**Background**

A rental firm supplies gait-training equipment to rehabilitation clinics. It needs a lower limb exoskeleton that moves the hips and knees of patients who cannot walk unaided, indoors. The patient leans on crutches and an assistant walks behind. A unit changes patients several times a day and clinics every few months. It is shipped, knocked about and wiped with disinfectant.

**Goals**

- Raise patients of up to 100 kg from a chair, and walk them at a step every 1.5 s without dragging the toes.
- Fit hip-to-knee lengths of 380 to 480 mm, knee-to-sole lengths of 440 to 560 mm and hips 300 to 400 mm wide. All three are set without tools; leg settings can be read and repeated.
- Move the hip from 15 degrees of extension to 95 of flexion, and the knee from straight to 100, at every fitting.
- Train for 4 hours on a charge, at a mean draw of 72 W.
- On an emergency stop, hold the patient's pose even if software has failed.
- Offer five channels of muscle stimulation, with pulses up to 150 V.

**Constraints**

- Mass: 25 kg.
- Pass an 800 mm doorway at the widest setting.
- Withstand 300 N from the assistant's hand as a stumble is stopped, 500 N at either side where a sagging patient is caught, 300 N at a shoulder as the trunk pitches forward, and 350 N from a shin in rising.
- Charge from the fleet's chargers: 29.4 V, 7 A, for batteries of 25.55 V nominal.
- Carry the fleet's tablet, 215 x 130 x 9 mm, where the assistant can read it.
- Insulate patient circuits to IEC 60601-1.
- Volume: 100 a year.
- Build cost: about 20,000 euros a unit, with tooling spread over the first year.

# The design

**What rising and walking ask of the joints**

Rising sizes the knee. Patient and machine weigh about 128.7 kg, so each foot carries 631 N. With that push 180 mm behind the knee axis, the knee needs 114 N m. The hip must hold a limp leg out straight and level at the longest fitting. Leg and machine come to about 10.9 kg m, or 107 N m. In rising, the push passes up to 480 - 180 = 300 mm ahead of the hip: 189 N m, less the relief of the leg's own weight. In walking the leg hangs within about 25 degrees of vertical, which takes 45 N m.

For a step in 1.5 s the knee straightens by some 56 degrees in 0.7 s. The peak speed is about 1.57 times the mean, or 126 degrees/s.

**One drive, four times, in a flat thigh**

The obvious joint has motor and reducer on one axis. The reducer ends 38 mm from the thigh's inner face. Motor, brake and encoder would add 41, and with a cover the joint would be some 84 mm thick. It would also fall short: 1.4 N m x 100 x 70% is 98 N m.

I put the motor beside the reducer and join them by a belt on pulleys of 20 and 30 teeth. The knee is then 67.3 mm thick, and the ratio becomes 150:1:

- rated torque: 0.5 x 150 x 70% = 52 N m
- peak torque: 1.4 x 150 x 70% = 147 N m
- speed: 4,000 rpm / 150 = 160 degrees/s

A 2:1 belt would give more torque but only 120 degrees/s, which is too slow.

The strain wave set is rated at 67 N m. Its toothed cup nests inside a cup-shaped output hub, with a 70 x 100 x 13 crossed roller bearing round it. Peak belt pull is 1.4 N m / 9.55 mm = 147 N, against 180 allowed. Hip and knee use the same drive, so 400 identical sets a year help the build cost.

**Lengths that two hands can set**

Exchangeable thighs would need tools and stock at every clinic. Instead, the knee's drive housing ends in a channel that slides inside the hip's housing. It travels from 370 to 490 mm in 5 mm steps. A sprung pin finds the step, two cam levers clamp it, and a scale on the cover shows it. At 490 the halves still overlap by 305 + 248 - 490 = 63 mm.

The shank is a 32 x 14 bar in a channel, from 420 to 590 mm to the sole, clamped the same way. When the patient rolls over the toes, 1,260 N act 152 mm ahead of the ankle. That is 192 N m, or about 95 MPa across the bar's index holes. The yield of 7075-T6 is about 500. A hole can triple the stress at its edge, at every step, so the bar's life there is to be worked out.

**Carrying hip torque round the back**

Each hip lever bolts to a block, on which the pelvis arm can be tilted from 3 degrees out to 4 in. The arm rises behind the patient to a 44 x 24 slider, which runs into a beam across the back. One cam lever a side sets the width.

Hip torque twists this slider along its length, so a pinch clamp on the arm would work loose. The arm has a socket closed all round, 46 mm deep, with 0.08 mm of play. The beam is a trough with a screwed lid, because an open trough is soft in twist. At the widest setting 54 mm of each slider remain in the beam.

**Feet without motors**

Driven ankles would add two drives at the end of the leg, where every joint above must swing them. The toes only have to stay up. Foot and sole are about 2.8 kg at 60 mm, or 1.6 N m. A die spring squeezed by 11 mm gives 102 N at 26 mm, or 2.7 N m. A thrust screw limits upward travel and takes the roll over the toes. The ankle moves 25 degrees down and 15 up.

**Holding the patient**

Stiff open shells close with soft flaps and ratchet straps, so one cuff fits many limbs. The shin cuff hangs on a hoop that slides fore and aft. At full inset, 350 N act 123 mm from the hoop's seat. That gives about 150 MPa at the slotted 28 x 9 section, and more at its index holes. Corset, shoulder straps and seat strap hold the trunk. The webbing of the seat and shoulder straps is looped round metal bars and stitched to itself.

**Power, stopping and wires**

The charger's voltage fixes seven lithium cells in series. Two packs of 7 Ah hold 2 x 25.55 x 7 = 358 Wh. A leg's two drives share a limit of 14 A, so peak torque is available only at low speed.

Each motor shaft has a spring-applied brake of 1.3 N m, or 195 N m at the joint. The emergency stop opens the brakes' coil circuit in hardware and drops the motor supply. The stop therefore does not depend on the controllers.

Each motor has its drive board beside it. One braided harness a leg runs through slider and arm, across the hip and into the thigh. A second harness links the thigh's two boards, in a loop that takes up changes of length. Nothing electric lies below the knee. An insulating arch covers the stimulation terminals.

**Making a hundred a year**

Injection moulds and casting dies would have to be paid off over 100 of each handed piece, so the cost aim rules them out. Most of the highly loaded pieces are milled from 7075-T6. In each drive housing the motor and reducer seats are bored in one set-up. Flat metal pieces are laser-cut, and most are then drilled in jigs. The back frame is one 5052 sheet with two bends, an alloy that bends without cracking. Thigh covers, ducts and the tablet's cradle are sintered in PA12, which allows bosses and undercuts without tools. Cuff shells and back covers are cut flat and bent hot.

Motors, reducers, bearings, brakes, encoders, batteries, cam levers and buckles are bought.

**Building it and opening it again**

Each housing gets its output bearing from the patient's side, then reducer, motor, brake, belt and board from the outside. The thigh halves are joined next, then pelvis arm, shank and foot. The back is built separately. Both legs slide into its beam, their plugs leading, and connect at the power board. A leg comes off the same way, once the lower back cover and the seat strap are off. The belt is reached by removing the thigh covers. The corset, the back's covers, the tablet and the seat strap go on last.

**Against the brief**

- Rising with 100 kg: torque met at the knee, 147 N m against 114. At the hip it isn't shown: the leg's weight must take 42 off the 189 N m, which is to be worked out. Heating and structure are to be tested; the thigh's telescope is estimated at 240 MPa at peak torque.
- Step time: met, 160 degrees/s against 126. Toes: 2.7 N m against 1.6 hold them up at rest; the pull of the swing is to be tested. Clear toes are missed in the drawn swing: they pass 7 mm above the floor at its middle, but would dip some 25 mm below it on the way there. With the shortest legs they touch even at the middle. The hip must bend sooner, and further with the shortest legs; how far is to be worked out.
- Fit: sizes met. Lengths are 370 to 490 and 420 to 590 mm, and hips 264 to 460, all by hand levers. Pins repeat the leg lengths, but reading them is missed: the scales need figures. Tilt, eversion, the ankle's upward limit, thigh cuff depth, shin cuff inset and back height need a key.
- Hip range: met, 21 and 108 degrees.
- Knee range: missed at some fittings. It reaches 112 with the thigh cuff forward. With that cuff 24 mm or more back, the cuffs can meet from 94 degrees: the shin cuff's top edge strikes the back of the thigh cuff. The shin cuff must hang lower on its hoop until 100 is free; how far, and how its upper buckles then clear the hoop, is to be worked out.
- Four hours: met on paper, 358 / 72 = 4.97 h on new packs. Packs of 5.7 Ah would give 4.04 h, with no reserve for ageing. The packs of 7 Ah are replaced once worn to 82%: they then give 293 Wh, or 4.07 h. Their cells have the same 18650 size, so they fit the same tray. Rising draws 2 x 14 / 2 = 14 A from each pack, against 20 allowed and 15 at its fuse. To be tested.
- Emergency stop: missed if a belt snaps. Holding torque is met on paper, 195 N m against at most 189 at the hip, but the brake acts through the belt, so the belt is a service part. A snapped belt drops the patient, so a brake of 195 / 100 = 1.95 N m must sit on the reducer's input shaft. That thickens the joint and uses up most of what the belt saved; its torque still decides for it. How the brake fits beside the pulley is to be worked out. There is no hand release. Each brake needs one that grips again when let go, to seat a patient after a power failure; the effort and the speed of sinking are to be tested.
- Stimulation: five channels to 150 V, met. For IEC 60601-1, creepage distances and air gaps are to be worked out and the insulation tested.
- Mass: missed, about 28.7 kg by estimate. The thighs with their drives and cuffs account for 11.4. No cheap cut saves 3.7 kg: will the rental firm accept it, plus what larger brakes add?
- Doorway: met, 715 mm at the widest setting with 3 degrees of outward tilt. That leaves the thicker joints (800 - 715) / 2 = 42 mm a side.
- Body loads: the handle tube sees about 105 MPa, the seat anchor's bar 43, the shoulder bar 47 and the hoop 150 nominal. Yield is about 205 for the stainless handle and 500 for the rest, so all pass, notches apart. The corset's slide, the back's sheet wall, the seams and the hoop's life at its index holes are to be tested.
- Charger: met, 7 x 4.2 = 29.4 V, with 7 A on a 10 A fuse. Tablet: met, the cradle takes 215 x 130 x 9 mm and faces the assistant.
- Cost: served by the common drive, the bent sheet frame and the absence of moulds. The sum against 20,000 euros is still to be drawn up.
- Wiping: missed at the pads and corset linings, whose open mesh soaks up disinfectant; they need sealed faces. Shipping and knocks are to be tested.

Two limits remain. The 280 mm sole suits only shoes of about 39 to 41. The longest and shortest legs need other soles; their sizes, and how a clinic changes them, are to be worked out. Clear passing of the feet is missed with the legs tilted inward: they can touch, and trip the patient. Upright, they pass 27 mm apart at the narrowest setting; with the longest legs, 1 degree in brings them 39 mm closer. The tilt slots must therefore end upright, not at 4 degrees in. That leaves the lock screws only 1.3 mm of travel, so how the tilt is then stopped is to be worked out. The foot's turn on its bracket, which now follows inward tilt alone, must move with it. Wide hips then walk with the feet farther apart; how well they balance is to be tested.

The model below doesn't yet have the new brakes with their hand releases, the outward-only tilt with its foot range, the lower shin cuffs, the hip's earlier bend in the swing, the other soles, the scales' figures or the sealed pads. They must be in it before release, and the rental firm must have answered on the mass.

design.py (build123d, millimetres) builds the pieces and their assembly, and ends with product, the parts list, where each made piece names the folder of its shop programs. Its other words: bodies: what moves as one, the first standing still; joins: how the copies of a body hold; joints: a tree, each at 0 in the pose drawn; stops: copies that meet at the end of a range; couples: gears, screws, belts and cables; followers: pushed along until they touch; springs: their two ends; order: each copy with the way it comes from, and how far; show: about six seconds of the product at work; slings: cloth or cord fast to two bodies; carries: the load of its use; yearly: how many are made in a year; spec: the ratings, loads, sizes and flows of such a product; drives: what moves each axis; tools: tool points with their payload; balances: it walks, flies, swims or balances; harnesses: wires and cables with their ends, holds and runs, cut to length; tolerances: datums, sizes and fits that matter, by piece. Part 1 of 5:

FILE: design.py
"""Gait-training exoskeleton: four belt and strain wave drives at hips and knees, sprung ankles, a back unit with batteries and controls."""

import math
from collections import defaultdict

from build123d import *


# Leg pieces are drawn for the left leg: X rearward, Y up the limb, Z outward from the thigh's inner face.
# Back pieces are drawn about the middle of the hip axis: X rearward, Y to the right, Z up.

# Settings and their limits
PELVIS, PELVIS_LIMITS = 340, (320, 516)  # between the thighs' inner faces; at its widest it leaves 460 between the hip pads
THIGH, THIGH_LIMITS = 400, (370, 490)
SHANK, SHANK_LIMITS = 470, (420, 590)
LENGTH_STEP = 5
TILT, TILT_LIMITS = 1, (-3, 4)
EVERSION, EVERSION_LIMITS = 1, (0, 5)
HIP_LIMITS, KNEE_LIMITS, ANKLE_LIMITS = (-21, 108), (-2, 112), (-15, 25)
THIGH_CUFF_TRAVEL, HOOP_TRAVEL, SHANK_CUFF_TRAVEL, BACK_TRAVEL = (-2, 48), (0, 40), (0, 30), (-20, 40)
HOOP_SET = 35
STRIDE = {"left": (11, 4), "right": (-3, 11)}  # hip and knee flexion

# Screw sizes: pitch, clearance hole, hexagon key, socket head, button head
PITCH = {3: 0.5, 4: 0.7, 5: 0.8, 6: 1, 8: 1.25, 12: 1.75}
CLEAR = {3: 3.4, 4: 4.5, 5: 5.5, 6: 6.6, 8: 9}
KEY = {3: 2.5, 4: 3, 5: 4, 6: 5, 8: 6}
CAP_HEAD = {3: 5.5, 4: 7, 5: 8.5, 6: 10, 8: 13}
BUTTON_HEAD = {3: 5.7, 4: 7.6, 5: 9.5, 6: 10.5, 8: 14}
SUNK_HEAD = 2.24  # ISO 10642, in diameters
RIVET_HOLE, WASHER_T, THICK_WASHER, HEAVY_WASHER, STANDOFF_H = 4.2, 1, 1.6, 2, 8
SHEET, PLATE, THICK_PLATE, CLOTH = 3.04, 4.76, 6.35, 2
SOCKET_PLAY, SOCKET_BAND = 0.08, 0.02  # of the pelvis slider in its arm and the shank bar in its fork: play, and each face's tolerance

# Drive: heights along the joint axis
BEARING_BORE, BEARING_OD, BEARING_W = 70, 100, 13  # crossed roller bearing
HUB_FOOT, CUP_BASE, CUP_BOSS, RING_Z, WEB_Z = -5, 3, 8.3, 15, 18
SPLINE_OD, SPLINE_SEAT, SPLINE_TOP, SPLINE_PCD, CUP_PCD, GEAR_PD = 85, 24.8, 34.8, 75, 30, 63.5  # strain wave cup set, size 25
GEAR_RATIO, CUP_RELIEF, CUP_SHIM, KEY_FLOOR, WAVE_TOP, END_FLOAT = 100, 0.6, 0.1, 3, 40, 0.2
CLAMP_TOP, CAP_FLANGE, DECK = 11.3, 38.2, 29
BEARINGS = {"688": (8, 16, 5), "608": (8, 22, 7), "6801": (12, 21, 5)}  # input shaft, motor shaft, idler: bore, outside, width
(BALL_BORE, BALL_OD, BALL_W), (_, MOTOR_BALL_OD, MOTOR_BALL_W), (IDLER_BORE, IDLER_OD, IDLER_W) = BEARINGS.values()
BALL_SEAT, BOND_PLAY = BALL_OD - 0.01, 0.03  # a pressed seat is N6; a bonded one leaves room for bearing compound
NIP, SHIM_GAP, SHIM_NIP = 0.2, 0.5, 0.03  # the crossed roller bearing stands proud of the chassis; a shim overfills the gap between its inner ring and the lever
INPUT_BEARINGS, MOTOR_BEARINGS, MOTOR_BOSS = (6.3, 41), (6.5, 23), 26
STATOR_OD, STATOR_Z, STATOR_STACK, ROTOR_BORE, MOTOR_FLOOR = 60, 12, 10, 33, 6.5
SHIELD_SIDE, SHIELD_PCD, BRAKE_Z, BRAKE_OD, BRAKE_H, BRAKE_PCD = 66, 70, 31.5, 56, 14.5, 50
PULLEY_Z, PULLEY_H, SHAFT_FLAT, KEY_Z, WAVE_SCREW_Z = 47.8, 12, 3.5, 31, 37.4
PULLEY_KEY, PULLEY_KEY_FLOOR, KEY_LENGTH = 2, 2.8, 10
BELT_PITCH, BELT_TEETH, BELT_W, MOTOR_TEETH, INPUT_TEETH, BELT_CENTRES = 3, 81, 9, 20, 30, 82.8  # 3MGT
IDLER_SCREW, IDLER_THROW, IDLER_TURN, IDLER_FLATS = 120, 3, 48, 44  # which spline screw holds the eccentric, in degrees, and how it is set
RETAINER_OD, RETAINER_PCD, SEAL_OD, SEAL_BORE = 121, 111, 92, 80
LEVER_R, LEVER_BACK, LEVER_FACE, LEVER_PCD, STOP_R = 63, -12, -4, 54, 56
HIP_HOLLOWS, KNEE_HOLLOWS = [(46, 143, 256, 7), (51, 276, 302, 18)], [(46, 12, 148, 7), (51, 168, 205, 18), (51, 335, 352, 18)]  # in the levers: radius, angles, width
STOP_PIN, STOP_PIN_Z, STOP_GROOVE, STOP_PAD, PAD_SQUEEZE = (8, 20), -8.5, 8.2, (10, 4, 5), 0.8
RING_OD, RING_SPAN, READER_GAP = 94, (13.5, 17.5), 0.4  # the joint encoder's ring is read on its rim
READER_R, READER_BORE, READER_SCREWS = 50.5, 8.5, [(1, -9), (1, 9)]

# Thigh chassis; stations are measured from the joint toward the middle of the thigh
FRONT, REAR, MIDDLE, HEAD_R = -64, 34, -15, 62.5
RAIL, RAIL_TOP, FLOOR, PLATEAU, SLIDE_PLAY = 6, 42, 4, 8, 0.2
BLOCK_END, PLATEAU_END, HIP_END, KNEE_NECK, TONGUE_END, TONGUE_RAIL = 117, 156, 305, 56, 248, 10
TONGUE_FLOOR_END, SHELF_SPAN, SHELF_SCREWS = THIGH_LIMITS[0] - PLATEAU_END - 1, (127, 183), [(-12, -4), (12, -4), (0, -23)]
INDEX_RAIL, RAIL_SWELL, FLOOR_BLEND = 7, (160, 180), 9  # both rails of the tongue thicken toward its end
MOTOR_STATION = math.sqrt(BELT_CENTRES**2 - MIDDLE**2)
MOTOR_WAY = math.degrees(math.atan2(MOTOR_STATION, MIDDLE))
STOP_WAY, READER_WAY = 135, 145
CAM_STATIONS, CAM_Z, INDEX_STATION, INDEX_Z = (195, 238), 14, 280, 31
KEEPER_T, KEEPER_W, KEEPER_STATION, KEEPER_SCREWS = 1.9, 12, 222, (-76, -38, 0, 38, 76)
DRIVE_BOARD, DRIVE_BOARD_STATION, DRIVE_BOARD_SCREWS, BOARD_SPACER, BOARD_T = (62, 54), 155, (54, 46), 5, 1.6
# Sockets of the drive board: two for the bus, motor, brake, motor encoder, joint encoder
DRIVE_SOCKETS = {"J1": (-24.5, 8), "J2": (24.5, 8), "J3": (0, -21.5), "J4": (26.5, -12), "J5": (-26.5, -11), "J6": (-16, -22.5)}
BRIDGE_Y = -12.7  # the row of power transistors
CABLE_STATION, CABLE_Z, CABLE_GRIP, DUCT_START, DUCT_SCREWS = 122, -16.5, 6.4, 68, (-12, 12)
GRIP_MOUTH = 4.8  # the harness is pressed sideways into its grips
HEAD_POSTS, THIGH_POSTS, LONG_POST = [(-51, -4), (51, -4), (23, 46)], [(48, 26), (23, 76), (23, 106)], (-26, 122)
HEAD_POST_H, LONG_POST_H = 30, 50
SEAT_ANCHOR, ADJUSTER_ANCHOR, CAM_SKEW = (24, 97), (84, 36), 10  # the upper cam lever shuts aslant, beside the adjuster's anchor

# Thigh covers
COVER_WALL, COVER_TOP, COVER_EDGE, COVER_SEAM, COVER_END, HIP_R = 2.5, 64.5, 5, 12, 270, 69
KNEE_WALL, KNEE_TOP, KNEE_R, KNEE_COVER_END, COVER_GAP = 2, 67.3, 67, 235, 0.8
FACET = (14, 50)  # where the cap's sloping facet starts, and its height at the rim
CAP_RECESS = (105, 160, 20, 36)  # along the cap's rim: from and to in degrees, and in height
FRONT_SCREWS, KNEE_SCREWS, FRONT_SCREW_Z = (20, 48, 76, 104, 132, 160), (18, 44), 34
SCALE_X, POINTER = -40, 340
FRONT_VENTS = [(88, 52), (106, 52), (124, 52), (178, 28), (178, 52), (192, 28), (192, 52)]  # of the knee cover

# Shank; stations are measured down from the knee
CHANNEL_W, CHANNEL_END, BAR_W, BAR_BACK, BAR_LENGTH = 44, 256, 32, -26, 312
SHANK_CAMS, SHANK_INDEX, HOOD_SCREWS = (196, 247), 228, (88, 116)
HOOP_STATION, HOOP_W, HOOP_T, HOOP_FRONT, HOOP_REAR, HOOP_GUIDES = 166, 28, 9, -84, 115, (-12, 12)  # the guides: a dowel, and the cam lever in the middle of the seat
HOOP_SEAT, HOOP_INDEX, INDEX_LUG = (-20, 42), (32, 9), 6  # the seat's ends, and the index plunger in its rear lug
BAR_MID, NUT_TRACK = (BAR_BACK + LEVER_BACK) / 2, BAR_BACK + 6.5

# Ankle and foot
ANKLE_HEIGHT, FORK_W, FORK_T, FORK_TOP, FORK_ROOF = 95, 73, 20, 67, 14
FORK_EYES, FORK_STEP, FORK_GAP, ANKLE_PIN, ANKLE_BUSH = 32, 22, 20.2, 10, (12, 9, 18)
BAR_FOOT, BAR_SCREWS, FORK_BACK = 24, (34, 57), 48  # the bar sits in the fork with its full section, against a raised back
TONGUE_T, TONGUE_R, ANKLE_STOP_X, STOP_SLOPE, STOP_SCREW, STOP_THREAD, BALL_FLAT = 18, 13, -27, 7.5, 30, 50, 2.5
SPRING_X, SPRING_SEAT, SPRING_OD, SPRING_BORE, SPRING_ROOM, CUP_OD, CUP_H, CUP_FLOOR, CUP_NOSE = 26, 58, 12.5, 6.3, 13, 15, 40, 5, 7
STIRRUP_W, STIRRUP_T, EVERSION_Y, EVERSION_ARM, LUG_T, BRACKET_W = 36, 14, -76, 22, 10, 20
FOOT_RAIL, RAIL_SCREWS = [(-112, 16), (-180, 12)], (10, -10, -40, -78, -120, -140, -168)  # the bracket's rail: (end, height) of its two steps
STRAP_BAR, STRAP_BAR_SCREWS = (-178, -56, 8, 12), (-172, -115, -62)  # ends, width and height
TREAD_T, INSOLE_T, SOLE_TOE, SOLE_HEEL, SOLE_OUTER, SOLE_INNER = 3, 2, -228, 52, -10, -114
SOLE_SLOTS = [(-206, -84), (-188, -94), *[(x, -96) for x in range(-104, -13, 18)], (4, -92), (22, -80)]  # lightening: place and inner end
SOLE_T = TREAD_T + PLATE + INSOLE_T
TOE_X, INSTEP_X, TOE_H, INSTEP_H, HEEL_H, STRAP_SCREW_H = -152, -78, 46, 86, 40, 7
LADDER_W, LADDER_PITCH, LADDER_TOOTH, LADDER_TAIL, PAWL_X, BUCKLE_D, BUCKLE_RIVETS = 20, 3, 1, 60, -6, 44, (-16.5, 16.5)

# Cuffs: distance from the middle to the shell's outside, and stretch from front to back
THIGH_CUFF, SHANK_CUFF = (74, 56), (61, 28)  # 515 and 375 round inside their pads; the ladders let them out to 590 and 450
CUFF_H, CUFF_FLAT, SHELL_T, PAD_T, STRAP_W, STRAP_Y, STRAP_RIVETS = 130, 18, 3, 8, 38, 40, (-9, 9)
THIGH_CUFF_X, THIGH_CUFF_STATION, CUFF_RAIL_STATION, CUFF_RAIL_SCREWS, CUFF_NECK, CUFF_ARM_W = -56, 236, 147, (-40, 10), (-14, 30), (50, 36)
CUFF_BLEND = 6  # from the cuff plate's neck into its arm, ending short of the rolled part
THIGH_SHELL_SCREWS, SHANK_SHELL_SCREWS, HOOP_SCREWS, SHANK_CUFF_Z, CUFF_PLATE_T = (-16, 16), (-13, 13), (6, 28), -93, 9.53

# Pelvis; places on an arm are (along it, above it)
ARM_ANGLE, ARM_LENGTH, ARM_STEP, ARM_TOP, ARM_UNDER, ARM_BELLY, ARM_OUTER, ARM_CHAMFER = 40, 254, 158, 15, -19, -43, 64, 5
TILT_R, TILT_FACE, TILT_SEAT, TILT_RECESS, TILT_PIVOT, TILT_LOCKS = 73, 92, 108, 152, (62, 30), [(43, 13), (43, 47)]
BLOCK_SCREWS, BLOCK_HOLLOWS = [(83, 26), (61, 58), (84, 78), (80, 55)], [(25, 53, 21, 39, 20), (53, 79, 43, 60, 13)]
HIP_SHIELD_POSTS, SHIELD_BACK, HIP_PLATE_T, HIP_PAD_T = [(50, -38), (56, 20), (56, 60), (46, 128)], -24, 2.28, 4  # radius and angle, outside the harness's sweep
BEAM_AT, BEAM_W, BEAM_HALF, BEAM_FLOOR, BEAM_CAM = (221, -2), 60, 154, 8, (-10, 128)
SLIDER_W, SLIDER_H, SLIDER_ROOT, SLIDER_TIP, SLIDER_SCREWS, GROOVE_X, SLIDER_CLIPS = 44, 24, 42, -158, (12, 32), 11, (-134, -14)
GROOVE_W, GROOVE_FLOOR, GROOVE_CABLE, CABLE_WINDOW = 10, -2, 6, (15.6, 188)
CABLE_WAY, CABLE_ROOM, ARM_HOLLOW, TIE_MOUNT = (-15, 10), (138, 188), 60, (22, 9, 6)  # inside the arm
CABLE_BORE, CABLE_BORE_AT, CABLE_BORE_END = 12.5, (BEAM_AT[1], 52), CABLE_ROOM[1] - 9  # drilled from the arm's end, behind the slider's root
ARM_SCREW = (166, 31)  # on the arm's top; it holds the tie mount
LID_SCREWS = [(x, z) for x in (-26, 26) for z in (-146, -110, -60, -12, 12, 60, 110, 146)]
LID_THREAD = 8.2  # the drill's point stays above the beam's side pockets
SADDLE_T, SADDLE_SCREWS, SADDLE_BOLTS = 16, (-26, 26), (-17, 17)
LEG_DROP = THIGH * math.cos(math.radians(STRIDE["left"][0])) + (SHANK - ANKLE_HEIGHT) * math.cos(math.radians(STRIDE["left"][0] - STRIDE["left"][1]))
HIP_Z = (SOLE_T + ANKLE_HEIGHT + EVERSION_Y - TILT_PIVOT[0] + (TILT_PIVOT[0] + LEG_DROP - EVERSION_Y) * math.cos(math.radians(TILT))
         - (TILT_PIVOT[1] - BAR_MID) * math.sin(math.radians(TILT)))

# Back unit
BACK_HALF, BACK_FRONT, BACK_FOOT, BACK_TOP, BACK_SEAM = 100, 110, 84, 415, 262
BACK_INSIDE, BACK_WALL = BACK_HALF - SHEET, BACK_FRONT + SHEET
BACK_RIM = [(BACK_FRONT + 7, BACK_FOOT), (232, BACK_FOOT, 40), (234, 230, 300), (218, 360, 150), (204, BACK_TOP, 22), (BACK_FRONT + 7, BACK_TOP)]
LOWER_COVER_SCREWS, UPPER_COVER_SCREWS = [(128, 92), (225, 165), (223, 250)], [(218, 292), (211, 350), (190, 406.5), (128, 407)]
RIB_T, VENT_HEIGHTS = 5, (188, 315)
STIM_SOCKETS = {"green": (163, 362), "yellow": (187, 362), "white": (175, 341), "grey": (164, 319), "blue": (188, 319)}
GUARD_AT, GUARD_R, GUARD_ANGLES, GUARD_LEG = (160, 352), 44, range(50, 131, 16), [(128, 344), (141, 312)]
POWER_BUTTON, CHARGE_SOCKET, CHARGE_BAR = (185, 360), (190, 270), (187, 320)
SLIDE_SCREWS = [(y, z) for y in (-84, 84) for z in (335, 385)]
BATTERY, BATTERY_Z, TRAY_WALL = (38, 70, 132), 336, 2.5
TRAY_SCREWS = [(y, z) for y in (-80, 80) for z in (285, 398)]
TRAY_FACE = BACK_WALL + CLOTH + BATTERY[0] + TRAY_WALL
TRAY_BOSS = 7
BATTERY_PAD_T, TABLET_PAD_T, TABLET_LIFT = 3, 1.5, 1  # both pads are squeezed by a third
# Boards in the back: middle (y, z), size, screw spacing
POWER_BOARD, CONTROL_BOARD = ((0, 226), (150, 72), (140, 62)), ((-32, 300), (72, 50), (64, 42))
# Power board: two batteries, two legs, charger, power button, emergency stop, link. Control board: link, computer, stimulator, stop button, charge bar
POWER_SOCKETS = {"J1": (-35, 16), "J2": (35, 16), "J3": (-54, -26), "J4": (54, -26), "J5": (66, 18), "J6": (66, 4), "J7": (66, -10), "J8": (-58, 14)}
CONTROL_SOCKETS = {"J1": (-13, -19), "J2": (19, 19), "J3": (4, 19), "J4": (-30, -8), "J5": (30, 0)}
COMPUTER, STIMULATOR = ((36, 368), (65, 32), (58, 24)), ((-34, 368), (65, 32), (58, 24))
COMPUTER_SOCKETS, STIMULATOR_SOCKETS = [(-14, 9, 5, 4.4)], [(16, 9, 5, 4.4), (-8, 31, 8, 10)]  # place, width, depth, height
HANDLE_AT, HANDLE_D, HANDLE_WALL, HANDLE_OUT, HANDLE_BEND, HANDLE_TURN, HANDLE_UP = (195, 206), 22, 1.5, 80, 44, 102, 110
FLANGE_T, FLANGE_PCD, HANDLE_ROOT, HEAD_TOP, HEAD_W = 4, 42, 2, 40, 31
TABLET, TABLET_AT, TABLET_SLOPE = (130, 215, 9), (181, 0, 449), 42
CRADLE_T, CRADLE_SCREWS, JAW_SCREWS = 6, [(144, 0), (168, 0)], [(-56, -34), (-56, 34)]

# Corset
BACK_PAD_T, PAD_HALF, PAD_SPAN, LINING_T, LUMBAR_T, LUMBAR_SPAN = 20, 72, (70, 430), 4, 6, (20, 305)
WING_FOOT, WING_LEAN, WING_SIDE, WING_H, BELLY_X, BELLY_H = 28, 11, -122, 302, -112, 150
WEBBING, BELT_HEIGHTS, SHOULDER_Y_AT, CHEEK, HEM_W = 25, (88, 200), 32, 29, 15
SLIDE_FACE = BACK_FRONT - SHEET
PAD_FRONT = SLIDE_FACE - CLOTH - BACK_PAD_T
WING_SCREWS, SHOULDER_BAR_Z, SHOULDER_BAR_W, SHOULDER_SCREWS = [(-30, 115), (-30, 190), (-30, 265)], 374, 10, (-18, 18)
SEAT_REAR, SEAT_SOCKET = 145, 80
# A loaded strap is looped round the bar of its anchor, and box-stitched to itself over one and a half widths
ANCHOR_BAR, ANCHOR_W, ANCHOR_SLEEVE, ANCHOR_SPACER, SEWN, PLY = (16, 23), 37, (8, 5), (12, 5), 38, CLOTH + 0.2
ADJUSTER_BAR, TAIL_START = (-19, -14), -44  # a belly strap turns back round this bar of its plug, and its tail hangs from there
UPPER_TAIL, LOWER_TAIL = [(-62, 0, 20), (-104, -130, 120), (-110, -190)], [(-62, 0, 16), (-58, -180)]  # they let the corset out from a girth of 820 to 1120
BUCKLE_AT, UPPER_STRAP_END, SHOULDER_SOCKET = -16, (-13, 120), (-16, 250)  # on the wing's cheek


# ---------------------------------------------------------------- sketches and features

SIDE = Plane.YZ  # sketch in (y, z), heights along x
PLAN = Plane.XZ  # sketch in (x, z), heights along -y
ORIGIN = [(0, 0)]


def polar(radius, degrees, centre=(0, 0)):
    return centre[0] + radius * math.cos(math.radians(degrees)), centre[1] + radius * math.sin(math.radians(degrees))


def bolt_circle(pcd, count, first=0, centre=(0, 0)):
    return [polar(pcd / 2, first + 360 * k / count, centre) for k in range(count)]


def corners(spacing, centre=(0, 0)):
    return [(centre[0] + i * spacing[0] / 2, centre[1] + j * spacing[1] / 2) for i in (-1, 1) for j in (-1, 1)]


def on_arm(along, above):
    return polar(above, ARM_ANGLE + 90, polar(along, ARM_ANGLE))


def toward(way, points):
    """Stations of a thigh half as y: way is -1 from the hip, 1 from the knee."""
    return [(p[0], way * p[1], *p[2:]) for p in points]


def outline(points):
    """A polygon; a third number rounds that corner, or chamfers it if negative."""
    runs = []
    for before, (x, y, *size), after in zip(points[-1:] + points[:-1], points, points[1:] + points[:1]):
        corner, size = Vector(x, y), sum(size)
        back, on = (Vector(before[:2]) - corner).normalized(), (Vector(after[:2]) - corner).normalized()
        half = math.radians(back.get_angle(on)) / 2
        leg = size / math.tan(half) if size > 0 else -size
        crown = corner + (back + on).normalized() * (size / math.sin(half) - size) if size > 0 else None
        runs.append((corner + back * leg, crown, corner + on * leg))
    with BuildSketch() as sketch:
        with BuildLine():
            for (start, crown, end), following in zip(runs, runs[1:] + runs[:1]):
                if crown is not None:
                    ThreePointArc(start, crown, end)
                elif start != end:
                    Line(start, end)
                if end != following[0]:
                    Line(end, following[0])
        make_face()
    return sketch.sketch


def box(x0, x1, y0, y1, radius=0):
    return outline([(x0, y0, radius), (x1, y0, radius), (x1, y1, radius), (x0, y1, radius)])


def centred(size, centre=(0, 0), radius=0):
    return box(centre[0] - size[0] / 2, centre[0] + size[0] / 2, centre[1] - size[1] / 2, centre[1] + size[1] / 2, radius)


def discs(diameter, spots=ORIGIN):
    with BuildSketch() as sketch:
        with Locations(*spots):
            Circle(diameter / 2)
    return sketch.sketch


def annulus(outer, inner):
    with BuildSketch() as sketch:
        Circle(outer / 2)
        Circle(inner / 2, mode=Mode.SUBTRACT)
    return sketch.sketch


def hexagon(across):
    with BuildSketch() as sketch:
        RegularPolygon(across / 2, 6, major_radius=False)
    return sketch.sketch


def slot(start, end, width, pin=None):
    """A slot from centre to centre; with a pin, one whose ends stop that pin there."""
    a, b = Vector(start), Vector(end)
    with BuildSketch() as sketch:
        with Locations((a + b) / 2):
            SlotOverall((b - a).length + (pin or width), width, rotation=math.degrees(math.atan2(b.Y - a.Y, b.X - a.X)))
    return sketch.sketch


def arc_slot(radius, first, last, width, centre=(0, 0)):
    with BuildSketch() as sketch:
        with BuildLine(mode=Mode.PRIVATE):
            arc = CenterArc(centre, radius, first, last - first)
        SlotArc(arc, width)
    return sketch.sketch


def beside(path, distance):
    """The same open path, so far to its left."""
    ways = [(Vector(b[:2]) - Vector(a[:2])).normalized() for a, b in zip(path, path[1:])]
    shifted = []
    for (x, y, *radius), a, b in zip(path, ways[:1] + ways, ways + ways[-1:]):
        shift = Vector(-a.Y - b.Y, a.X + b.X) * (distance / (1 + a.dot(b)))
        shifted.append((x + shift.X, y + shift.Y, *(r - math.copysign(1, a.cross(b).Z) * distance for r in radius)))
    return shifted


def strip(path, thickness):
    """The section of a sheet or strap whose middle follows the path."""
    return outline(beside(path, -thickness / 2) + beside(path, thickness / 2)[::-1])


def pad(sketch, low, high, plane=Plane.XY, mode=Mode.ADD):
    extrude(plane.offset(min(low, high)) * sketch, amount=abs(high - low), dir=plane.z_dir, mode=mode)


def pocket(sketch, low, high, plane=Plane.XY):
    pad(sketch, low, high, plane, Mode.SUBTRACT)


def trim(sketch, plane=Plane.XY):
    pad(sketch, -600, 600, plane, Mode.INTERSECT)


def turned(profile, mode=Mode.ADD):
    revolve(Plane.XZ * outline(profile), Axis.Z, mode=mode)


def cone(mouth, hole, face, way, spots=ORIGIN, plane=Plane.XY):
    """A 90 degree countersink or lead-in; way is the direction into the metal."""
    spots = [Plane(plane.from_local_coords((x, y, face)), plane.x_dir, plane.z_dir * way) for x, y in spots]
    add([Solid.make_cone(mouth / 2, hole / 2 - 0.1, (mouth - hole) / 2 + 0.1, spot) for spot in spots], mode=Mode.SUBTRACT)


def seat(diameter, face, floor, spots=ORIGIN, plane=Plane.XY):
    """A fitted bore with its lead-in."""
    pocket(discs(diameter, spots), face, floor, plane)
    cone(diameter + 0.8, diameter, face, math.copysign(1, floor - face), spots, plane)


def sunk(size, face, floor, spots, plane=Plane.XY):
    """Clearance holes for countersunk screws."""
    pocket(discs(CLEAR[size], spots), face, floor, plane)
    cone(SUNK_HEAD * size, CLEAR[size], face, math.copysign(1, floor - face), spots, plane)


def tapped(size, face, end, spots, plane=Plane.XY, blind=False):
    """Threads from face to end; a blind one is drilled three pitches deeper."""
    pocket(discs(size, spots), face, end, plane)
    if blind:
        pocket(discs(round(size - PITCH[size] + 0.01, 1), spots), end, end + math.copysign(3 * PITCH[size], end - face), plane)


def other_hand(part, about=Plane.YZ):
    with BuildPart() as twin:
        add(part)
        mirror(about=about, mode=Mode.REPLACE)
    return twin.part


# ---------------------------------------------------------------- drive, the same at hip and knee

SHAFT_TOP, HUB_FACE, IDLER_Z = PULLEY_Z + PULLEY_H, CUP_BASE - CUP_SHIM, PULLEY_Z + PULLEY_H / 2 - IDLER_W
FLOATING = BALL_BORE / 2 - 0.005  # g5, beyond the k5 journals
CLAMP_SEAT, MOTOR_SEAT = BALL_OD + BOND_PLAY, MOTOR_BALL_OD + BOND_PLAY
LOWER_BALL_TOP, UPPER_BALL_TOP = (z + MOTOR_BALL_W for z in MOTOR_BEARINGS)
HUB_DOWEL, LEVER_SCREWS = [(LEVER_PCD / 2, 0)], bolt_circle(LEVER_PCD, 8, 22.5)
OUTPUT_HUB = [(10.01, HUB_FOOT), (BEARING_BORE / 2, HUB_FOOT, -0.5), (BEARING_BORE / 2, BEARING_W), (39, BEARING_W), (39, RING_Z), (BEARING_BORE / 2, RING_Z),
              (BEARING_BORE / 2, RING_Z + 2, -0.4), (32.5, RING_Z + 2, -0.5), (32.5, HUB_FACE), (10.01, HUB_FACE, -0.5)]
CLAMP_RING = [(0, -1), (9.99, -1, -0.5), (9.99, CUP_BOSS), (20, CUP_BOSS), (20, CLAMP_TOP, -0.5), (CLAMP_SEAT / 2, CLAMP_TOP, -0.4), (CLAMP_SEAT / 2, INPUT_BEARINGS[0]),
              (6.5, INPUT_BEARINGS[0]), (6.5, 2), (0, 2)]
INPUT_SHAFT = [(0, INPUT_BEARINGS[0]), (BALL_BORE / 2, INPUT_BEARINGS[0], -0.4), (BALL_BORE / 2, CLAMP_TOP), (5, CLAMP_TOP), (5, 13), (7, 13), (7, SPLINE_SEAT), (5.49, SPLINE_SEAT),
               (5.49, WAVE_TOP, -0.5), (FLOATING, WAVE_TOP), (FLOATING, SHAFT_TOP, -0.5), (0, SHAFT_TOP)]
REDUCER_CAP = [(SPLINE_OD / 2 + 0.02, SPLINE_TOP - 2.5, -0.4), (44, SPLINE_TOP - 2.5), (44, CAP_FLANGE, -0.5), (17, CAP_FLANGE), (17, PULLEY_Z - 0.6, -0.5), (6.5, PULLEY_Z - 0.6),
               (6.5, INPUT_BEARINGS[1] + BALL_W), (BALL_SEAT / 2, INPUT_BEARINGS[1] + BALL_W), (BALL_SEAT / 2, INPUT_BEARINGS[1], -0.4), (14, INPUT_BEARINGS[1]), (14, SPLINE_TOP + 1.5),
               (32.5, SPLINE_TOP + 1.5), (32.5, SPLINE_TOP), (SPLINE_OD / 2 + 0.02, SPLINE_TOP)]
MOTOR_SHAFT = [(0, MOTOR_BEARINGS[0]), (BALL_BORE / 2, MOTOR_BEARINGS[0], -0.4), (BALL_BORE / 2, LOWER_BALL_TOP), (5.02, LOWER_BALL_TOP, -0.3), (5.02, MOTOR_BEARINGS[1], -0.3),
               (BALL_BORE / 2, MOTOR_BEARINGS[1]), (BALL_BORE / 2, UPPER_BALL_TOP), (FLOATING, BRAKE_Z), (FLOATING, SHAFT_TOP, -0.5), (0, SHAFT_TOP)]
ROTOR_HUB = [(14, 10), (ROTOR_BORE / 2 - 0.02, 10, -0.4), (ROTOR_BORE / 2 - 0.02, 24), (18, 24), (18, 25.5), (14, 25.5), (14, 22), (5, 22), (5, 14.5, -0.4), (14, 14.5)]
MOTOR_SHIELD = [(MOTOR_SEAT / 2, MOTOR_BEARINGS[1], -0.4), (MOTOR_BOSS / 2, MOTOR_BEARINGS[1]), (MOTOR_BOSS / 2, DECK - 1.5), (STATOR_OD / 2, DECK - 1.5, -0.4), (STATOR_OD / 2, DECK), (39, DECK),
                (39, BRAKE_Z), (9, BRAKE_Z), (9, UPPER_BALL_TOP + END_FLOAT), (MOTOR_SEAT / 2, UPPER_BALL_TOP + END_FLOAT)]
IDLER_ECCENTRIC = [(0, CAP_FLANGE), (7, CAP_FLANGE, -0.3), (7, IDLER_Z), (IDLER_BORE / 2, IDLER_Z), (IDLER_BORE / 2, IDLER_Z + 2 * IDLER_W, -0.3), (0, IDLER_Z + 2 * IDLER_W)]
BRAKE_SCREWS = bolt_circle(BRAKE_PCD, 3, 90)  # the belt leaves between two of them
RETAINER_SCREWS = [polar(RETAINER_PCD / 2, way * angle) for way in (-1, 1) for angle in (12, 57, 106, 155)]  # from the stop pin; they flank it and the motor
PULLEY_KEYWAY = [(0, PULLEY_KEY_FLOOR, PULLEY_Z + (PULLEY_H + way * (KEY_LENGTH - PULLEY_KEY)) / 2) for way in (-1, 1)]


def key_plan(width, z):
    """A feather key with round ends, or its keyway, DIN 6885."""
    return slot((0, z - (KEY_LENGTH - width) / 2), (0, z + (KEY_LENGTH - width) / 2), width)


def pulley_keyway():
    pocket(key_plan(PULLEY_KEY, PULLEY_Z + PULLEY_H / 2), -PULLEY_KEY_FLOOR, -BALL_BORE, PLAN)


def make_output_hub():
    with BuildPart() as hub:
        turned(OUTPUT_HUB)
        turned([(20, CUP_BASE - CUP_RELIEF), (32.5, CUP_BASE - CUP_RELIEF), (32.5, CUP_BASE), (20, CUP_BASE)], Mode.SUBTRACT)  # room for the flexspline's diaphragm
        tapped(4, CUP_BASE, HUB_FOOT, bolt_circle(CUP_PCD, 8))
        tapped(5, CUP_BASE, HUB_FOOT, LEVER_SCREWS)
        pocket(discs(5.98, HUB_DOWEL), HUB_FOOT, CUP_BASE)
    return hub.part


def make_clamp_ring():
    with BuildPart() as ring:
        turned(CLAMP_RING)
        pocket(discs(CLEAR[4], bolt_circle(CUP_PCD, 8)), CUP_BOSS, CLAMP_TOP)
    return ring.part


def make_input_shaft():
    with BuildPart() as shaft:
        turned(INPUT_SHAFT)
        pocket(box(SHAFT_FLAT, 5, -4, 4), PULLEY_Z + 2, SHAFT_TOP)
        pocket(key_plan(4, KEY_Z), -KEY_FLOOR, -6, PLAN)
        pulley_keyway()
    return shaft.part


def make_reducer_cap():
    with BuildPart() as cap:
        turned(REDUCER_CAP)
        pocket(discs(CLEAR[4], bolt_circle(SPLINE_PCD, 12)), SPLINE_TOP, CAP_FLANGE)
    return cap.part


def make_motor_shaft():
    with BuildPart() as shaft:
        turned(MOTOR_SHAFT)
        pocket(box(SHAFT_FLAT, 5, -4, 4), BRAKE_Z + 0.5, SHAFT_TOP)  # drives the brake and takes the pulley's set screw
        pulley_keyway()
    return shaft.part


def make_rotor_hub():
    with BuildPart() as hub:
        turned(ROTOR_HUB)
    return hub.part


def make_motor_shield():
    with BuildPart() as shield:
        turned(MOTOR_SHIELD)
        trim(centred((SHIELD_SIDE, SHIELD_SIDE)))
        pocket(discs(CLEAR[3], bolt_circle(SHIELD_PCD, 4, 45)), DECK, BRAKE_Z)
        tapped(3, BRAKE_Z, DECK - 2, BRAKE_SCREWS)
    return shield.part


def make_idler_eccentric():
    with BuildPart() as eccentric:
        turned(IDLER_ECCENTRIC)
        for way in (-1, 1):
            pocket(box(-8, 8, way * 6.5, way * 8), IDLER_FLATS, IDLER_Z)  # for a 13 mm spanner
        pocket(discs(4.3, [(-IDLER_THROW, 0)]), CAP_FLANGE, SHAFT_TOP)
    return eccentric.part


def make_bearing_retainer():
    with BuildPart() as retainer:
        pad(discs(RETAINER_OD), -SHEET, 0)
        pocket(discs(SEAL_OD + 0.1), -SHEET, 0)
        pocket(slot((STOP_R, 0), (RETAINER_OD, 0), STOP_PIN[0] + 0.4), -SHEET, 0)
        sunk(3, -SHEET, 0, RETAINER_SCREWS)
    return retainer.part


def bare_board(size, screws):
    with BuildPart() as board:
        pad(centred(size), 0, BOARD_T)
        pocket(discs(3.2, corners(screws)), 0, BOARD_T)
    return board.part


def make_drive_board():
    return bare_board(DRIVE_BOARD, DRIVE_BOARD_SCREWS)


# ---------------------------------------------------------------- thigh

def paddle(way, radius, front, rear, length, blend):
    """A round head that is tangent to the front face, and the limb that leaves it."""
    centre = front + radius
    reach = math.sqrt((radius + blend) ** 2 - (rear + blend - centre) ** 2)
    meet = polar(radius, way * math.degrees(math.atan2(reach, rear + blend - centre)), (centre, 0))
    with BuildSketch() as sketch:
        with BuildLine():
            Polyline((rear, way * reach), (rear, way * length), (front, way * length), (front, 0))
            ThreePointArc((front, 0), (centre, -way * radius), meet)
            RadiusArc(meet, (rear, way * reach), way * blend)
        make_face()
    return sketch.sketch


def drive_seats(way):
    """Bores and threads for one drive, cut into a chassis."""
    motor = (MIDDLE, way * MOTOR_STATION)
    reader = polar(READER_R, way * READER_WAY)
    pocket(discs(2 * HEAD_R + 5), 0, NIP)  # the retainer bears on the outer ring alone
    seat(BEARING_OD, NIP, BEARING_W)
    pocket(discs(95.5), BEARING_W, WEB_Z)
    pocket(discs(65), WEB_Z, SPLINE_SEAT)
    seat(SPLINE_OD + 0.02, DECK, SPLINE_SEAT)
    tapped(4, SPLINE_SEAT, WEB_Z, bolt_circle(SPLINE_PCD, 12))
    tapped(3, 0, 8, [swung(spot, (0, 0), way * STOP_WAY) for spot in RETAINER_SCREWS], blind=True)
    pocket(discs(STOP_PIN[0] - 0.02, [polar(STOP_R, way * STOP_WAY)]), 0, STOP_PIN_Z + STOP_PIN[1] + 1)
    pocket(arc_slot(63, 110 + 90 * way, 250 + 90 * way, 20), STATOR_Z, DECK)  # lightening
    pocket(arc_slot(56, 114 + 90 * way, 246 + 90 * way, 20), WEB_Z + 5, DECK)
    seat(STATOR_OD + 0.05, DECK, STATOR_Z, [motor])
    pocket(discs(STATOR_OD - 1.6, [motor]), MOTOR_FLOOR, STATOR_Z)
    pad(discs(MOTOR_BOSS, [motor]), MOTOR_FLOOR, STATOR_Z)
    seat(MOTOR_SEAT, STATOR_Z, MOTOR_BEARINGS[0], [motor])
    pocket(discs(MOTOR_BALL_OD - 4, [motor]), MOTOR_BEARINGS[0] - 0.6, MOTOR_BEARINGS[0])
    pocket(box(MIDDLE - 7, MIDDLE + 7, motor[1], way * (BLOCK_END + 1)), STATOR_Z + STATOR_STACK, DECK)  # phase leads
    pocket(discs(READER_BORE, [reader]), BEARING_W, DECK)
    tapped(3, DECK, DECK - 7, [polar(y, way * READER_WAY + 90, polar(x, way * READER_WAY, reader)) for x, y in READER_SCREWS], blind=True)
    tapped(3, DECK, DECK - 8, bolt_circle(SHIELD_PCD, 4, 45, motor) + toward(way, HEAD_POSTS), blind=True)


def make_hip_chassis_left():
    near, far, beyond = FRONT + RAIL, REAR - RAIL, HIP_END + 10
    plateau, overlap = (MIDDLE - 32, MIDDLE + 32), THIGH_LIMITS[1] - TONGUE_END - 12  # rails and floor are whole where the longest thigh bears on them
    with BuildPart() as chassis:
        pad(paddle(-1, HEAD_R, FRONT, REAR, HIP_END, 10), 0, DECK)
        pad(box(FRONT, near, -HIP_END, -8), DECK, RAIL_TOP)
        pad(box(far, REAR, -HIP_END, -64), DECK, RAIL_TOP)
        pocket(box(near, far, -beyond, -BLOCK_END, 5), PLATEAU, DECK)
        pocket(outline(toward(-1, [(near, BLOCK_END, 5), (plateau[0], BLOCK_END, 5), (plateau[0], PLATEAU_END, FLOOR_BLEND - 2), (plateau[1], PLATEAU_END, FLOOR_BLEND - 2),
                                   (plateau[1], BLOCK_END, 5), (far, BLOCK_END, 5), (far, beyond), (near, beyond)])), FLOOR, PLATEAU)  # bed of the knee half
        drive_seats(-1)
        pocket(box(MIDDLE - 27, MIDDLE + 27, -overlap, -PLATEAU_END - 8, 8), FLOOR / 2, FLOOR)  # lightening
        pocket(annulus(STATOR_OD - 1.6, MOTOR_BOSS).moved(Pos(MIDDLE, -MOTOR_STATION)), 3, MOTOR_FLOOR)
        pocket(slot((near + 5.1, -54), (near + 5.1, 8 - BLOCK_END), 10.2), PLATEAU, DECK)
        pocket(box(-overlap, -BLOCK_END - 10, 12, 30, 7), FRONT, near, SIDE)
        tapped(3, PLATEAU, 0, [(MIDDLE + x, -DRIVE_BOARD_STATION - y) for x, y in SHELF_SCREWS])
        tapped(3, RAIL_TOP, RAIL_TOP - 7, [(x, s - KEEPER_STATION) for x in (FRONT + RAIL / 2, REAR - RAIL / 2) for s in KEEPER_SCREWS], blind=True)
        tapped(3, DECK, DECK - 8, toward(-1, THIGH_POSTS), blind=True)
        tapped(3, PLATEAU, 0, toward(-1, [LONG_POST] + [(x, CABLE_STATION) for x in DUCT_SCREWS]))
        seat(9, 0, PLATEAU, [(0, -CABLE_STATION)])
        tapped(6, 0, PLATEAU, [(x, -CUFF_RAIL_STATION) for x in CUFF_RAIL_SCREWS])
        tapped(5, 0, 10, toward(-1, [SEAT_ANCHOR]), blind=True)
        tapped(3, FRONT, near, [(-s, FRONT_SCREW_Z) for s in FRONT_SCREWS], SIDE)
        pocket(slot((CAM_STATIONS[1] - THIGH_LIMITS[0], CAM_Z), (CAM_STATIONS[0] - THIGH_LIMITS[1], CAM_Z), CLEAR[6], 6), far, REAR, SIDE)
        tapped(8, REAR, far, [(-INDEX_STATION, INDEX_Z)], SIDE)
        tapped(5, REAR, far, [(-ADJUSTER_ANCHOR[0], ADJUSTER_ANCHOR[1])], SIDE)
    return chassis.part


def make_knee_chassis_left():
    """Its tongue is a channel whose floor reaches into the hip half at every length, and slides under the hip's board shelf."""
    near, far, top = FRONT + RAIL + SLIDE_PLAY, REAR - RAIL, RAIL_TOP - SLIDE_PLAY / 2
    inside, beyond = (near + TONGUE_RAIL, far - TONGUE_RAIL), TONGUE_END + 10
    channel = [(near + RAIL, BLOCK_END, 7), (far - INDEX_RAIL, BLOCK_END, 7), (far - INDEX_RAIL, RAIL_SWELL[0], 30), (inside[1], RAIL_SWELL[1], 30), (inside[1], beyond),
               (inside[0], beyond), (inside[0], RAIL_SWELL[1], 30), (near + RAIL, RAIL_SWELL[0], 30)]
    with BuildPart() as chassis:
        pad(discs(2 * HEAD_R, [(FRONT + HEAD_R, 0)]), 0, FLOOR)
        pad(paddle(1, HEAD_R, FRONT, far, TONGUE_END, 9), FLOOR, DECK)
        pad(box(FRONT, inside[0], 8, TONGUE_END), DECK, top)
        pad(box(inside[1], far, 62, TONGUE_END), DECK, top)
        pocket(outline([(near + RAIL, 0), (far - INDEX_RAIL, 0), *channel[2:]]), DECK, top)
        pocket(outline([(FRONT - 12, KNEE_NECK - 16), (near, KNEE_NECK + 2, 9), (near, TONGUE_END), (FRONT - 12, TONGUE_END)]), FLOOR, top)
        pocket(outline(channel), PLATEAU, DECK)
        pocket(box(*inside, THIGH_LIMITS[0] - SHELF_SPAN[1] - 4, beyond, 5), PLATEAU - 0.4, PLATEAU)  # clears the shelf
        pocket(box(*inside, TONGUE_FLOOR_END, beyond + 10, FLOOR_BLEND), FLOOR, PLATEAU)  # the two ends pass the hip's plateau
        drive_seats(1)
        tapped(3, PLATEAU, FLOOR, corners(DRIVE_BOARD_SCREWS, (MIDDLE, DRIVE_BOARD_STATION)))
        pocket(box(BLOCK_END + 10, RAIL_SWELL[0] - 4, 14, 33, 7), near, near + RAIL, SIDE)  # lightening
        tapped(3, FRONT, near + RAIL, [(s, FRONT_SCREW_Z) for s in KNEE_SCREWS], SIDE)
        tapped(6, far, inside[1], [(s, CAM_Z) for s in CAM_STATIONS], SIDE)
        pocket(discs(3.1, [(length - INDEX_STATION, INDEX_Z) for length in range(THIGH_LIMITS[0], THIGH_LIMITS[1] + 1, LENGTH_STEP)]), far - 4.5, far, SIDE)
    return chassis.part


def make_board_shelf():
    with BuildPart() as shelf:
        pad(box(-32, 32, *[s - DRIVE_BOARD_STATION for s in SHELF_SPAN], 4), 0, SHEET)
        pocket(box(-19, 19, 4, 40, 6), 0, SHEET)  # lightening
        pocket(discs(4.2, corners(DRIVE_BOARD_SCREWS)), 0, SHEET)  # clinch standoffs M3
        pocket(discs(7, [(x - MIDDLE, CUFF_RAIL_STATION - DRIVE_BOARD_STATION) for x in CUFF_RAIL_SCREWS]), 0, SHEET)  # tips of the cuff's screws
        sunk(3, SHEET, 0, SHELF_SCREWS)
    return shelf.part


def make_keeper():
    with BuildPart() as keeper:
        pad(box(-RAIL / 2, KEEPER_W - RAIL / 2, KEEPER_SCREWS[0] - 7, KEEPER_SCREWS[-1] + 7, 2), 0, KEEPER_T)
        pocket(discs(3.2, [(0, s) for s in KEEPER_SCREWS]), 0, KEEPER_T)
    return keeper.part


def cushion(sketch, top, edge):
    with BuildPart() as body:
        pad(sketch, 0, top)
        fillet(body.edges().group_by(Axis.Z)[-1], edge)
    return body.part


def hip_skin(inset):
    """The outside of the upper thigh, or what lies so far under it."""
    start, rim = FACET
    with BuildPart() as skin:
        add(cushion(paddle(-1, HIP_R - inset, FRONT - COVER_WALL + inset, REAR + COVER_WALL - inset, POINTER + 20, 12 + inset), COVER_TOP - inset, COVER_EDGE - inset))
        pocket(outline([(2 * start - HIP_R, 2 * COVER_TOP - rim - inset), (2 * HIP_R - start, 2 * rim - COVER_TOP - inset), (2 * HIP_R, 2 * COVER_TOP)]), -80, 80, SIDE)
    return skin.part


def make_hip_cap_left():
    posts = toward(-1, HEAD_POSTS[:2])
    with BuildPart() as cap:
        add(hip_skin(0))
        add(hip_skin(COVER_WALL), mode=Mode.SUBTRACT)
        trim(box(-80, 80, 0.3 - COVER_SEAM, 80))
        pocket(arc_slot(HIP_R + 2, *CAP_RECESS[:2], 6, (FRONT - COVER_WALL + HIP_R, 0)), *CAP_RECESS[2:])
        pad(discs(11, posts), DECK + HEAD_POST_H, COVER_TOP - 1)
        sunk(3, COVER_TOP, DECK, posts)
    return cap.part


def make_thigh_cover_left():
    *short, long = toward(-1, [HEAD_POSTS[2], *THIGH_POSTS, LONG_POST])
    with BuildPart() as cover:
        add(hip_skin(0))
        add(hip_skin(COVER_WALL), mode=Mode.SUBTRACT)
        trim(outline(toward(-1, [(-80, COVER_SEAM), (80, COVER_SEAM), (80, COVER_END), (SCALE_X + 8, COVER_END, 5), (SCALE_X + 8, POINTER, 2),
                                 (SCALE_X - 8, POINTER, 2), (SCALE_X - 8, COVER_END, 5), (-80, COVER_END)])))  # the tongue's end shows the length on the scale
        pocket(box(-COVER_END - 10, -BLOCK_END, -10, RAIL_TOP - 1, 5), REAR - 1, REAR + 5, SIDE)  # cam levers and index plunger
        pad(discs(11, short), DECK + HEAD_POST_H, COVER_TOP - 1)
        pad(discs(11, [long]), PLATEAU + LONG_POST_H, COVER_TOP - 1)
        sunk(3, COVER_TOP, DECK, [*short, long])
        sunk(3, FRONT - COVER_WALL, FRONT, [(-s, FRONT_SCREW_Z) for s in FRONT_SCREWS], SIDE)
        pocket(discs(ANCHOR_SPACER[0] + 0.6, [(-ADJUSTER_ANCHOR[0], ADJUSTER_ANCHOR[1])]), REAR, REAR + COVER_WALL, SIDE)
    return cover.part


KNEE_SKIN = COVER_WALL + COVER_GAP + KNEE_WALL

def make_knee_cover_left():
    front, rear = FRONT - KNEE_SKIN, REAR + KNEE_SKIN
    first, last = (length - POINTER for length in THIGH_LIMITS)
    with BuildPart() as cover:
        add(cushion(paddle(1, KNEE_R, front, rear, KNEE_COVER_END + 20, 8), KNEE_TOP, COVER_EDGE + 1))
        add(cushion(paddle(1, KNEE_R - KNEE_WALL, front + KNEE_WALL, rear - KNEE_WALL, KNEE_COVER_END + 30, 8 + KNEE_WALL), KNEE_TOP - KNEE_WALL, COVER_EDGE - 1), mode=Mode.SUBTRACT)
        trim(box(-80, 80, -80, KNEE_COVER_END))
        pocket(box(76, KNEE_COVER_END + 10, -10, RAIL_TOP - 1, 5), REAR, rear + 1, SIDE)  # cam levers and index plunger
        pad(discs(11, HEAD_POSTS), DECK + HEAD_POST_H, KNEE_TOP - 1)
        pad(slot(*[(s, FRONT_SCREW_Z) for s in KNEE_SCREWS], 12), front + 1, FRONT, SIDE)
        sunk(3, KNEE_TOP, DECK, HEAD_POSTS)
        sunk(3, front, FRONT, [(s, FRONT_SCREW_Z) for s in KNEE_SCREWS], SIDE)
        pocket(discs(3, [(14, s) for s in range(66, 180, 18)]), KNEE_TOP - KNEE_WALL, KNEE_TOP)  # vents
        pocket(discs(3, FRONT_VENTS), front, front + KNEE_WALL, SIDE)
        pocket(slot((SCALE_X, first), (SCALE_X, last), 4), KNEE_TOP - KNEE_WALL, KNEE_TOP)
        with BuildSketch(Plane.XY.offset(KNEE_TOP)):  # length scale
            for station in range(first, last + 1, LENGTH_STEP):
                with Locations((SCALE_X - 4, station)):
                    Rectangle(7 if station % 10 else 12, 1.2, align=(Align.MAX, Align.CENTER))
        extrude(amount=-0.5, mode=Mode.SUBTRACT)
    return cover.part


def cable_grip(plane):
    """A grip that is open toward the face on which its piece is screwed."""
    pocket(discs(CABLE_GRIP, [(0, CABLE_Z)]) + box(-GRIP_MOUTH / 2, GRIP_MOUTH / 2, CABLE_Z, 0) + box(-4, 4, LEVER_BACK, 0), DUCT_START, DUCT_START + 12, plane)
    cone(CABLE_GRIP + 2, CABLE_GRIP, DUCT_START, 1, [(0, CABLE_Z)], plane)


def make_cable_duct():
    bend = -CABLE_Z
    with BuildPart() as duct:
        pad(outline([(-DUCT_START, 0), (-DUCT_START, CABLE_Z - 5.5, 2), (-CABLE_STATION - 7, CABLE_Z - 5.5, bend + 3), (-CABLE_STATION - 7, 0)]), -6, 6, SIDE)
        pad(slot(*[(x, -CABLE_STATION) for x in DUCT_SCREWS], 10), -3, 0)
        pocket(outline([(-DUCT_START - 12, 0), (-DUCT_START - 12, CABLE_Z - 3.5), (-CABLE_STATION - 5, CABLE_Z - 3.5, bend + 1), (-CABLE_STATION - 5, 0)]), -4, 4, SIDE)
        cable_grip(PLAN)
        pocket(discs(CLEAR[3], [(x, -CABLE_STATION) for x in DUCT_SCREWS]), -3, 0)
    return duct.part


# ---------------------------------------------------------------- output levers, pelvis

# Where the stop pin stands on each lever at the joint's limits. There it meets a pad; 0.8 degrees on, it lands on the groove's end.
HIP_PINS, KNEE_PINS = ([way * STOP_WAY - limit for limit in limits[::-1]] for way, limits in ((-1, HIP_LIMITS), (1, KNEE_LIMITS)))


def pad_planes(pins):
    """The middle of each stop pad, with x along it."""
    return [Plane(Rot(0, 0, angle) * Pos(STOP_R, way * (STOP_PIN[0] + STOP_PAD[0]) / 2, LEVER_FACE - STOP_PAD[2]) * Rot(0, 0, 90)) for way, angle in zip((-1, 1), pins)]


def pad_plan(play=0):
    length, width, _ = STOP_PAD
    return slot(((width - length) / 2, 0), ((length - width) / 2, 0), width + play)


def lever_hub(pins, hollows):
    """The face of an output lever: a rim that clamps the bearing, the hub's pilot and the stop groove."""
    overrun = math.degrees((PAD_SQUEEZE - (STOP_GROOVE - STOP_PIN[0]) / 2) / STOP_R)
    pad(discs(SEAL_BORE), LEVER_FACE, -SHIM_GAP)
    seat(BEARING_BORE + 0.03, -SHIM_GAP, HUB_FOOT)
    pocket(discs(40), LEVER_BACK + 2, HUB_FOOT)  # lightening
    for hollow in hollows:
        pocket(arc_slot(*hollow), LEVER_FACE - STOP_PAD[2], LEVER_FACE)
    sunk(5, LEVER_BACK, HUB_FOOT, LEVER_SCREWS)
    pocket(discs(6.02, HUB_DOWEL), LEVER_BACK, HUB_FOOT)
    pocket(arc_slot(STOP_R, pins[0] - overrun, pins[1] + overrun, STOP_GROOVE), LEVER_FACE - STOP_PAD[2], LEVER_FACE)
    for plane in pad_planes(pins):
        pocket(pad_plan(0.05), 0, STOP_PAD[2], plane)


def lever_outline(neck):
    with BuildSketch() as sketch:
        with Locations(Rot(0, 0, 120)):
            Circle(LEVER_R)
        add(outline(neck))
        fillet([v for v in sketch.vertices() if abs(math.hypot(v.X, v.Y) - LEVER_R) < 0.01 and math.dist((v.X, v.Y), polar(LEVER_R, 120)) > 1], 12)
    return sketch.sketch


def arm_edge(above, x):
    """Where a line along the arm crosses x."""
    return x, x * math.tan(math.radians(ARM_ANGLE)) + above / math.cos(math.radians(ARM_ANGLE))


HIP_SHIELD_SCREWS = [polar(*post) for post in HIP_SHIELD_POSTS]
ARM_ROOT = [on_arm(0, ARM_BELLY), arm_edge(ARM_BELLY, TILT_FACE), arm_edge(ARM_TOP, TILT_FACE), on_arm(0, ARM_TOP)]


def make_hip_lever_left():
    with BuildPart() as lever:
        pad(lever_outline(ARM_ROOT), LEVER_BACK, LEVER_FACE)
        lever_hub(HIP_PINS, HIP_HOLLOWS)
        sunk(6, LEVER_BACK, LEVER_FACE, BLOCK_SCREWS)
        tapped(3, LEVER_BACK, LEVER_FACE, HIP_SHIELD_SCREWS)
    return lever.part


def make_tilt_block_left():
    with BuildPart() as block:
        pad(outline(ARM_ROOT), LEVER_FACE, ARM_OUTER)
        pocket(discs(2 * TILT_R), LEVER_FACE, ARM_OUTER)
        pocket(discs(11, [(70.5, 69)]), LEVER_FACE, ARM_OUTER - 6)  # lightening
        for *sides, depth in BLOCK_HOLLOWS:
            pocket(box(*sides, 5), TILT_FACE - depth, TILT_FACE, SIDE)
        tapped(6, LEVER_FACE, LEVER_FACE + 10, BLOCK_SCREWS, blind=True)
        tapped(8, TILT_FACE, TILT_FACE - 16, [TILT_PIVOT] + TILT_LOCKS, SIDE, blind=True)
    return block.part


def swung(point, pivot, degrees):
    away = Vector(point) - Vector(pivot)
    return polar(away.length, math.degrees(math.atan2(away.Y, away.X)) + degrees, pivot)


ARM = Plane.XY.rotated((0, 0, ARM_ANGLE))  # sketch in (along, above)
ARM_UNDERSIDE = Plane((0, 0, 0), ARM.x_dir, -ARM.y_dir)  # sketch in (along, z)
ARM_END = Plane((0, 0, 0), ARM.y_dir, ARM.x_dir)  # sketch in (above, z)


def make_pelvis_arm_left():
    """The slider's socket is closed all round: it passes the hip's torque, and the sideways moment of single stance."""
    with BuildPart() as arm:
        pad(outline([arm_edge(ARM_BELLY, TILT_FACE), (*on_arm(ARM_STEP, ARM_BELLY), -1.5), (*on_arm(ARM_STEP, ARM_UNDER), 9), (*on_arm(ARM_LENGTH, ARM_UNDER), 3),
                     (*on_arm(ARM_LENGTH, ARM_TOP), 3), arm_edge(ARM_TOP, TILT_FACE)]), LEVER_FACE, ARM_OUTER)
        pocket(outline([(ARM_TOP - ARM_CHAMFER, ARM_OUTER), (ARM_TOP, ARM_OUTER - ARM_CHAMFER), (ARM_TOP, ARM_OUTER)]), 0, ARM_LENGTH, ARM_END)  # chamfer
        pocket(centred((SLIDER_W + SOCKET_PLAY, SLIDER_H + SOCKET_PLAY), BEAM_AT), LEVER_FACE, SLIDER_ROOT, ARM)
        pocket(discs(10, corners((SLIDER_W + SOCKET_PLAY, SLIDER_H + SOCKET_PLAY - 10), BEAM_AT)), LEVER_FACE, SLIDER_ROOT, ARM)  # corner reliefs
        pocket(centred((SLIDER_W - 4, SLIDER_H - 2), BEAM_AT, 9), SLIDER_ROOT, ARM_HOLLOW, ARM)  # the harness turns here
        pocket(box(*CABLE_ROOM, *CABLE_WAY, 8.5), LEVER_FACE, ARM_HOLLOW, ARM)
        pocket(discs(CABLE_BORE, [CABLE_BORE_AT]), CABLE_BORE_END, ARM_LENGTH, ARM_END)
        pocket(discs(CLEAR[6], [(BEAM_AT[0] + BEAM_CAM[0], z) for z in SLIDER_SCREWS]), 0, -ARM_UNDER, ARM_UNDERSIDE)
        pocket(discs(CLEAR[4], [ARM_SCREW]), -ARM_TOP, 0, ARM_UNDERSIDE)
        pocket(box(10, TILT_PIVOT[0] + 9, 0, ARM_OUTER - 4, 7), TILT_SEAT, TILT_RECESS, SIDE)  # recess for the tilt screws
        seat(10.02, TILT_FACE, TILT_SEAT, [TILT_PIVOT], SIDE)
        for lock in TILT_LOCKS:
            pocket(slot(*[swung(lock, TILT_PIVOT, limit) for limit in TILT_LIMITS], 8.3, 8), TILT_FACE, TILT_SEAT, SIDE)
    return arm.part


def make_hip_shield_left():
    """The harness's duct, and the posts that hold the hip plate off the lever."""
    roof, back, plate, posts = SHIELD_BACK + SHELL_T, SHIELD_BACK, SHIELD_BACK + HIP_PLATE_T, HIP_SHIELD_SCREWS
    with BuildPart() as shield:
        pad(outline([(56, back), (185, back, 9), (185, LEVER_BACK), (DUCT_START, LEVER_BACK), (DUCT_START, plate), (56, plate)]), -10, 12, ARM_UNDERSIDE)
        pocket(discs(2 * LEVER_R + 0.6), back, plate)
        for ends in (posts[:2], posts[2:], (posts[1], on_arm(DUCT_START + 3, -10)), (posts[2], on_arm(DUCT_START + 3, 8))):
            pad(slot(*ends, 3), plate, LEVER_BACK)
        pocket(outline([(DUCT_START + 12, roof), (183, roof, 7), (183, 0), (DUCT_START + 12, 0)]), -7.5, 9.5, ARM_UNDERSIDE)
        cable_grip(ARM_END)
        pad(discs(11, posts), plate, LEVER_BACK)
        pocket(discs(CLEAR[3], posts), plate, LEVER_BACK)
    return shield.part


def make_hip_plate_left():
    """It takes the push of the patient's hip, and keeps it off the harness that crosses behind it."""
    face = SHIELD_BACK + HIP_PLATE_T
    with BuildPart() as plate:
        pad(discs(2 * LEVER_R), SHIELD_BACK, face)
        sunk(3, SHIELD_BACK, face, HIP_SHIELD_SCREWS)
    return plate.part


def make_hip_pad():
    with BuildPart() as foam:
        pad(discs(2 * LEVER_R - 3), SHIELD_BACK - HIP_PAD_T, SHIELD_BACK)
    return foam.part
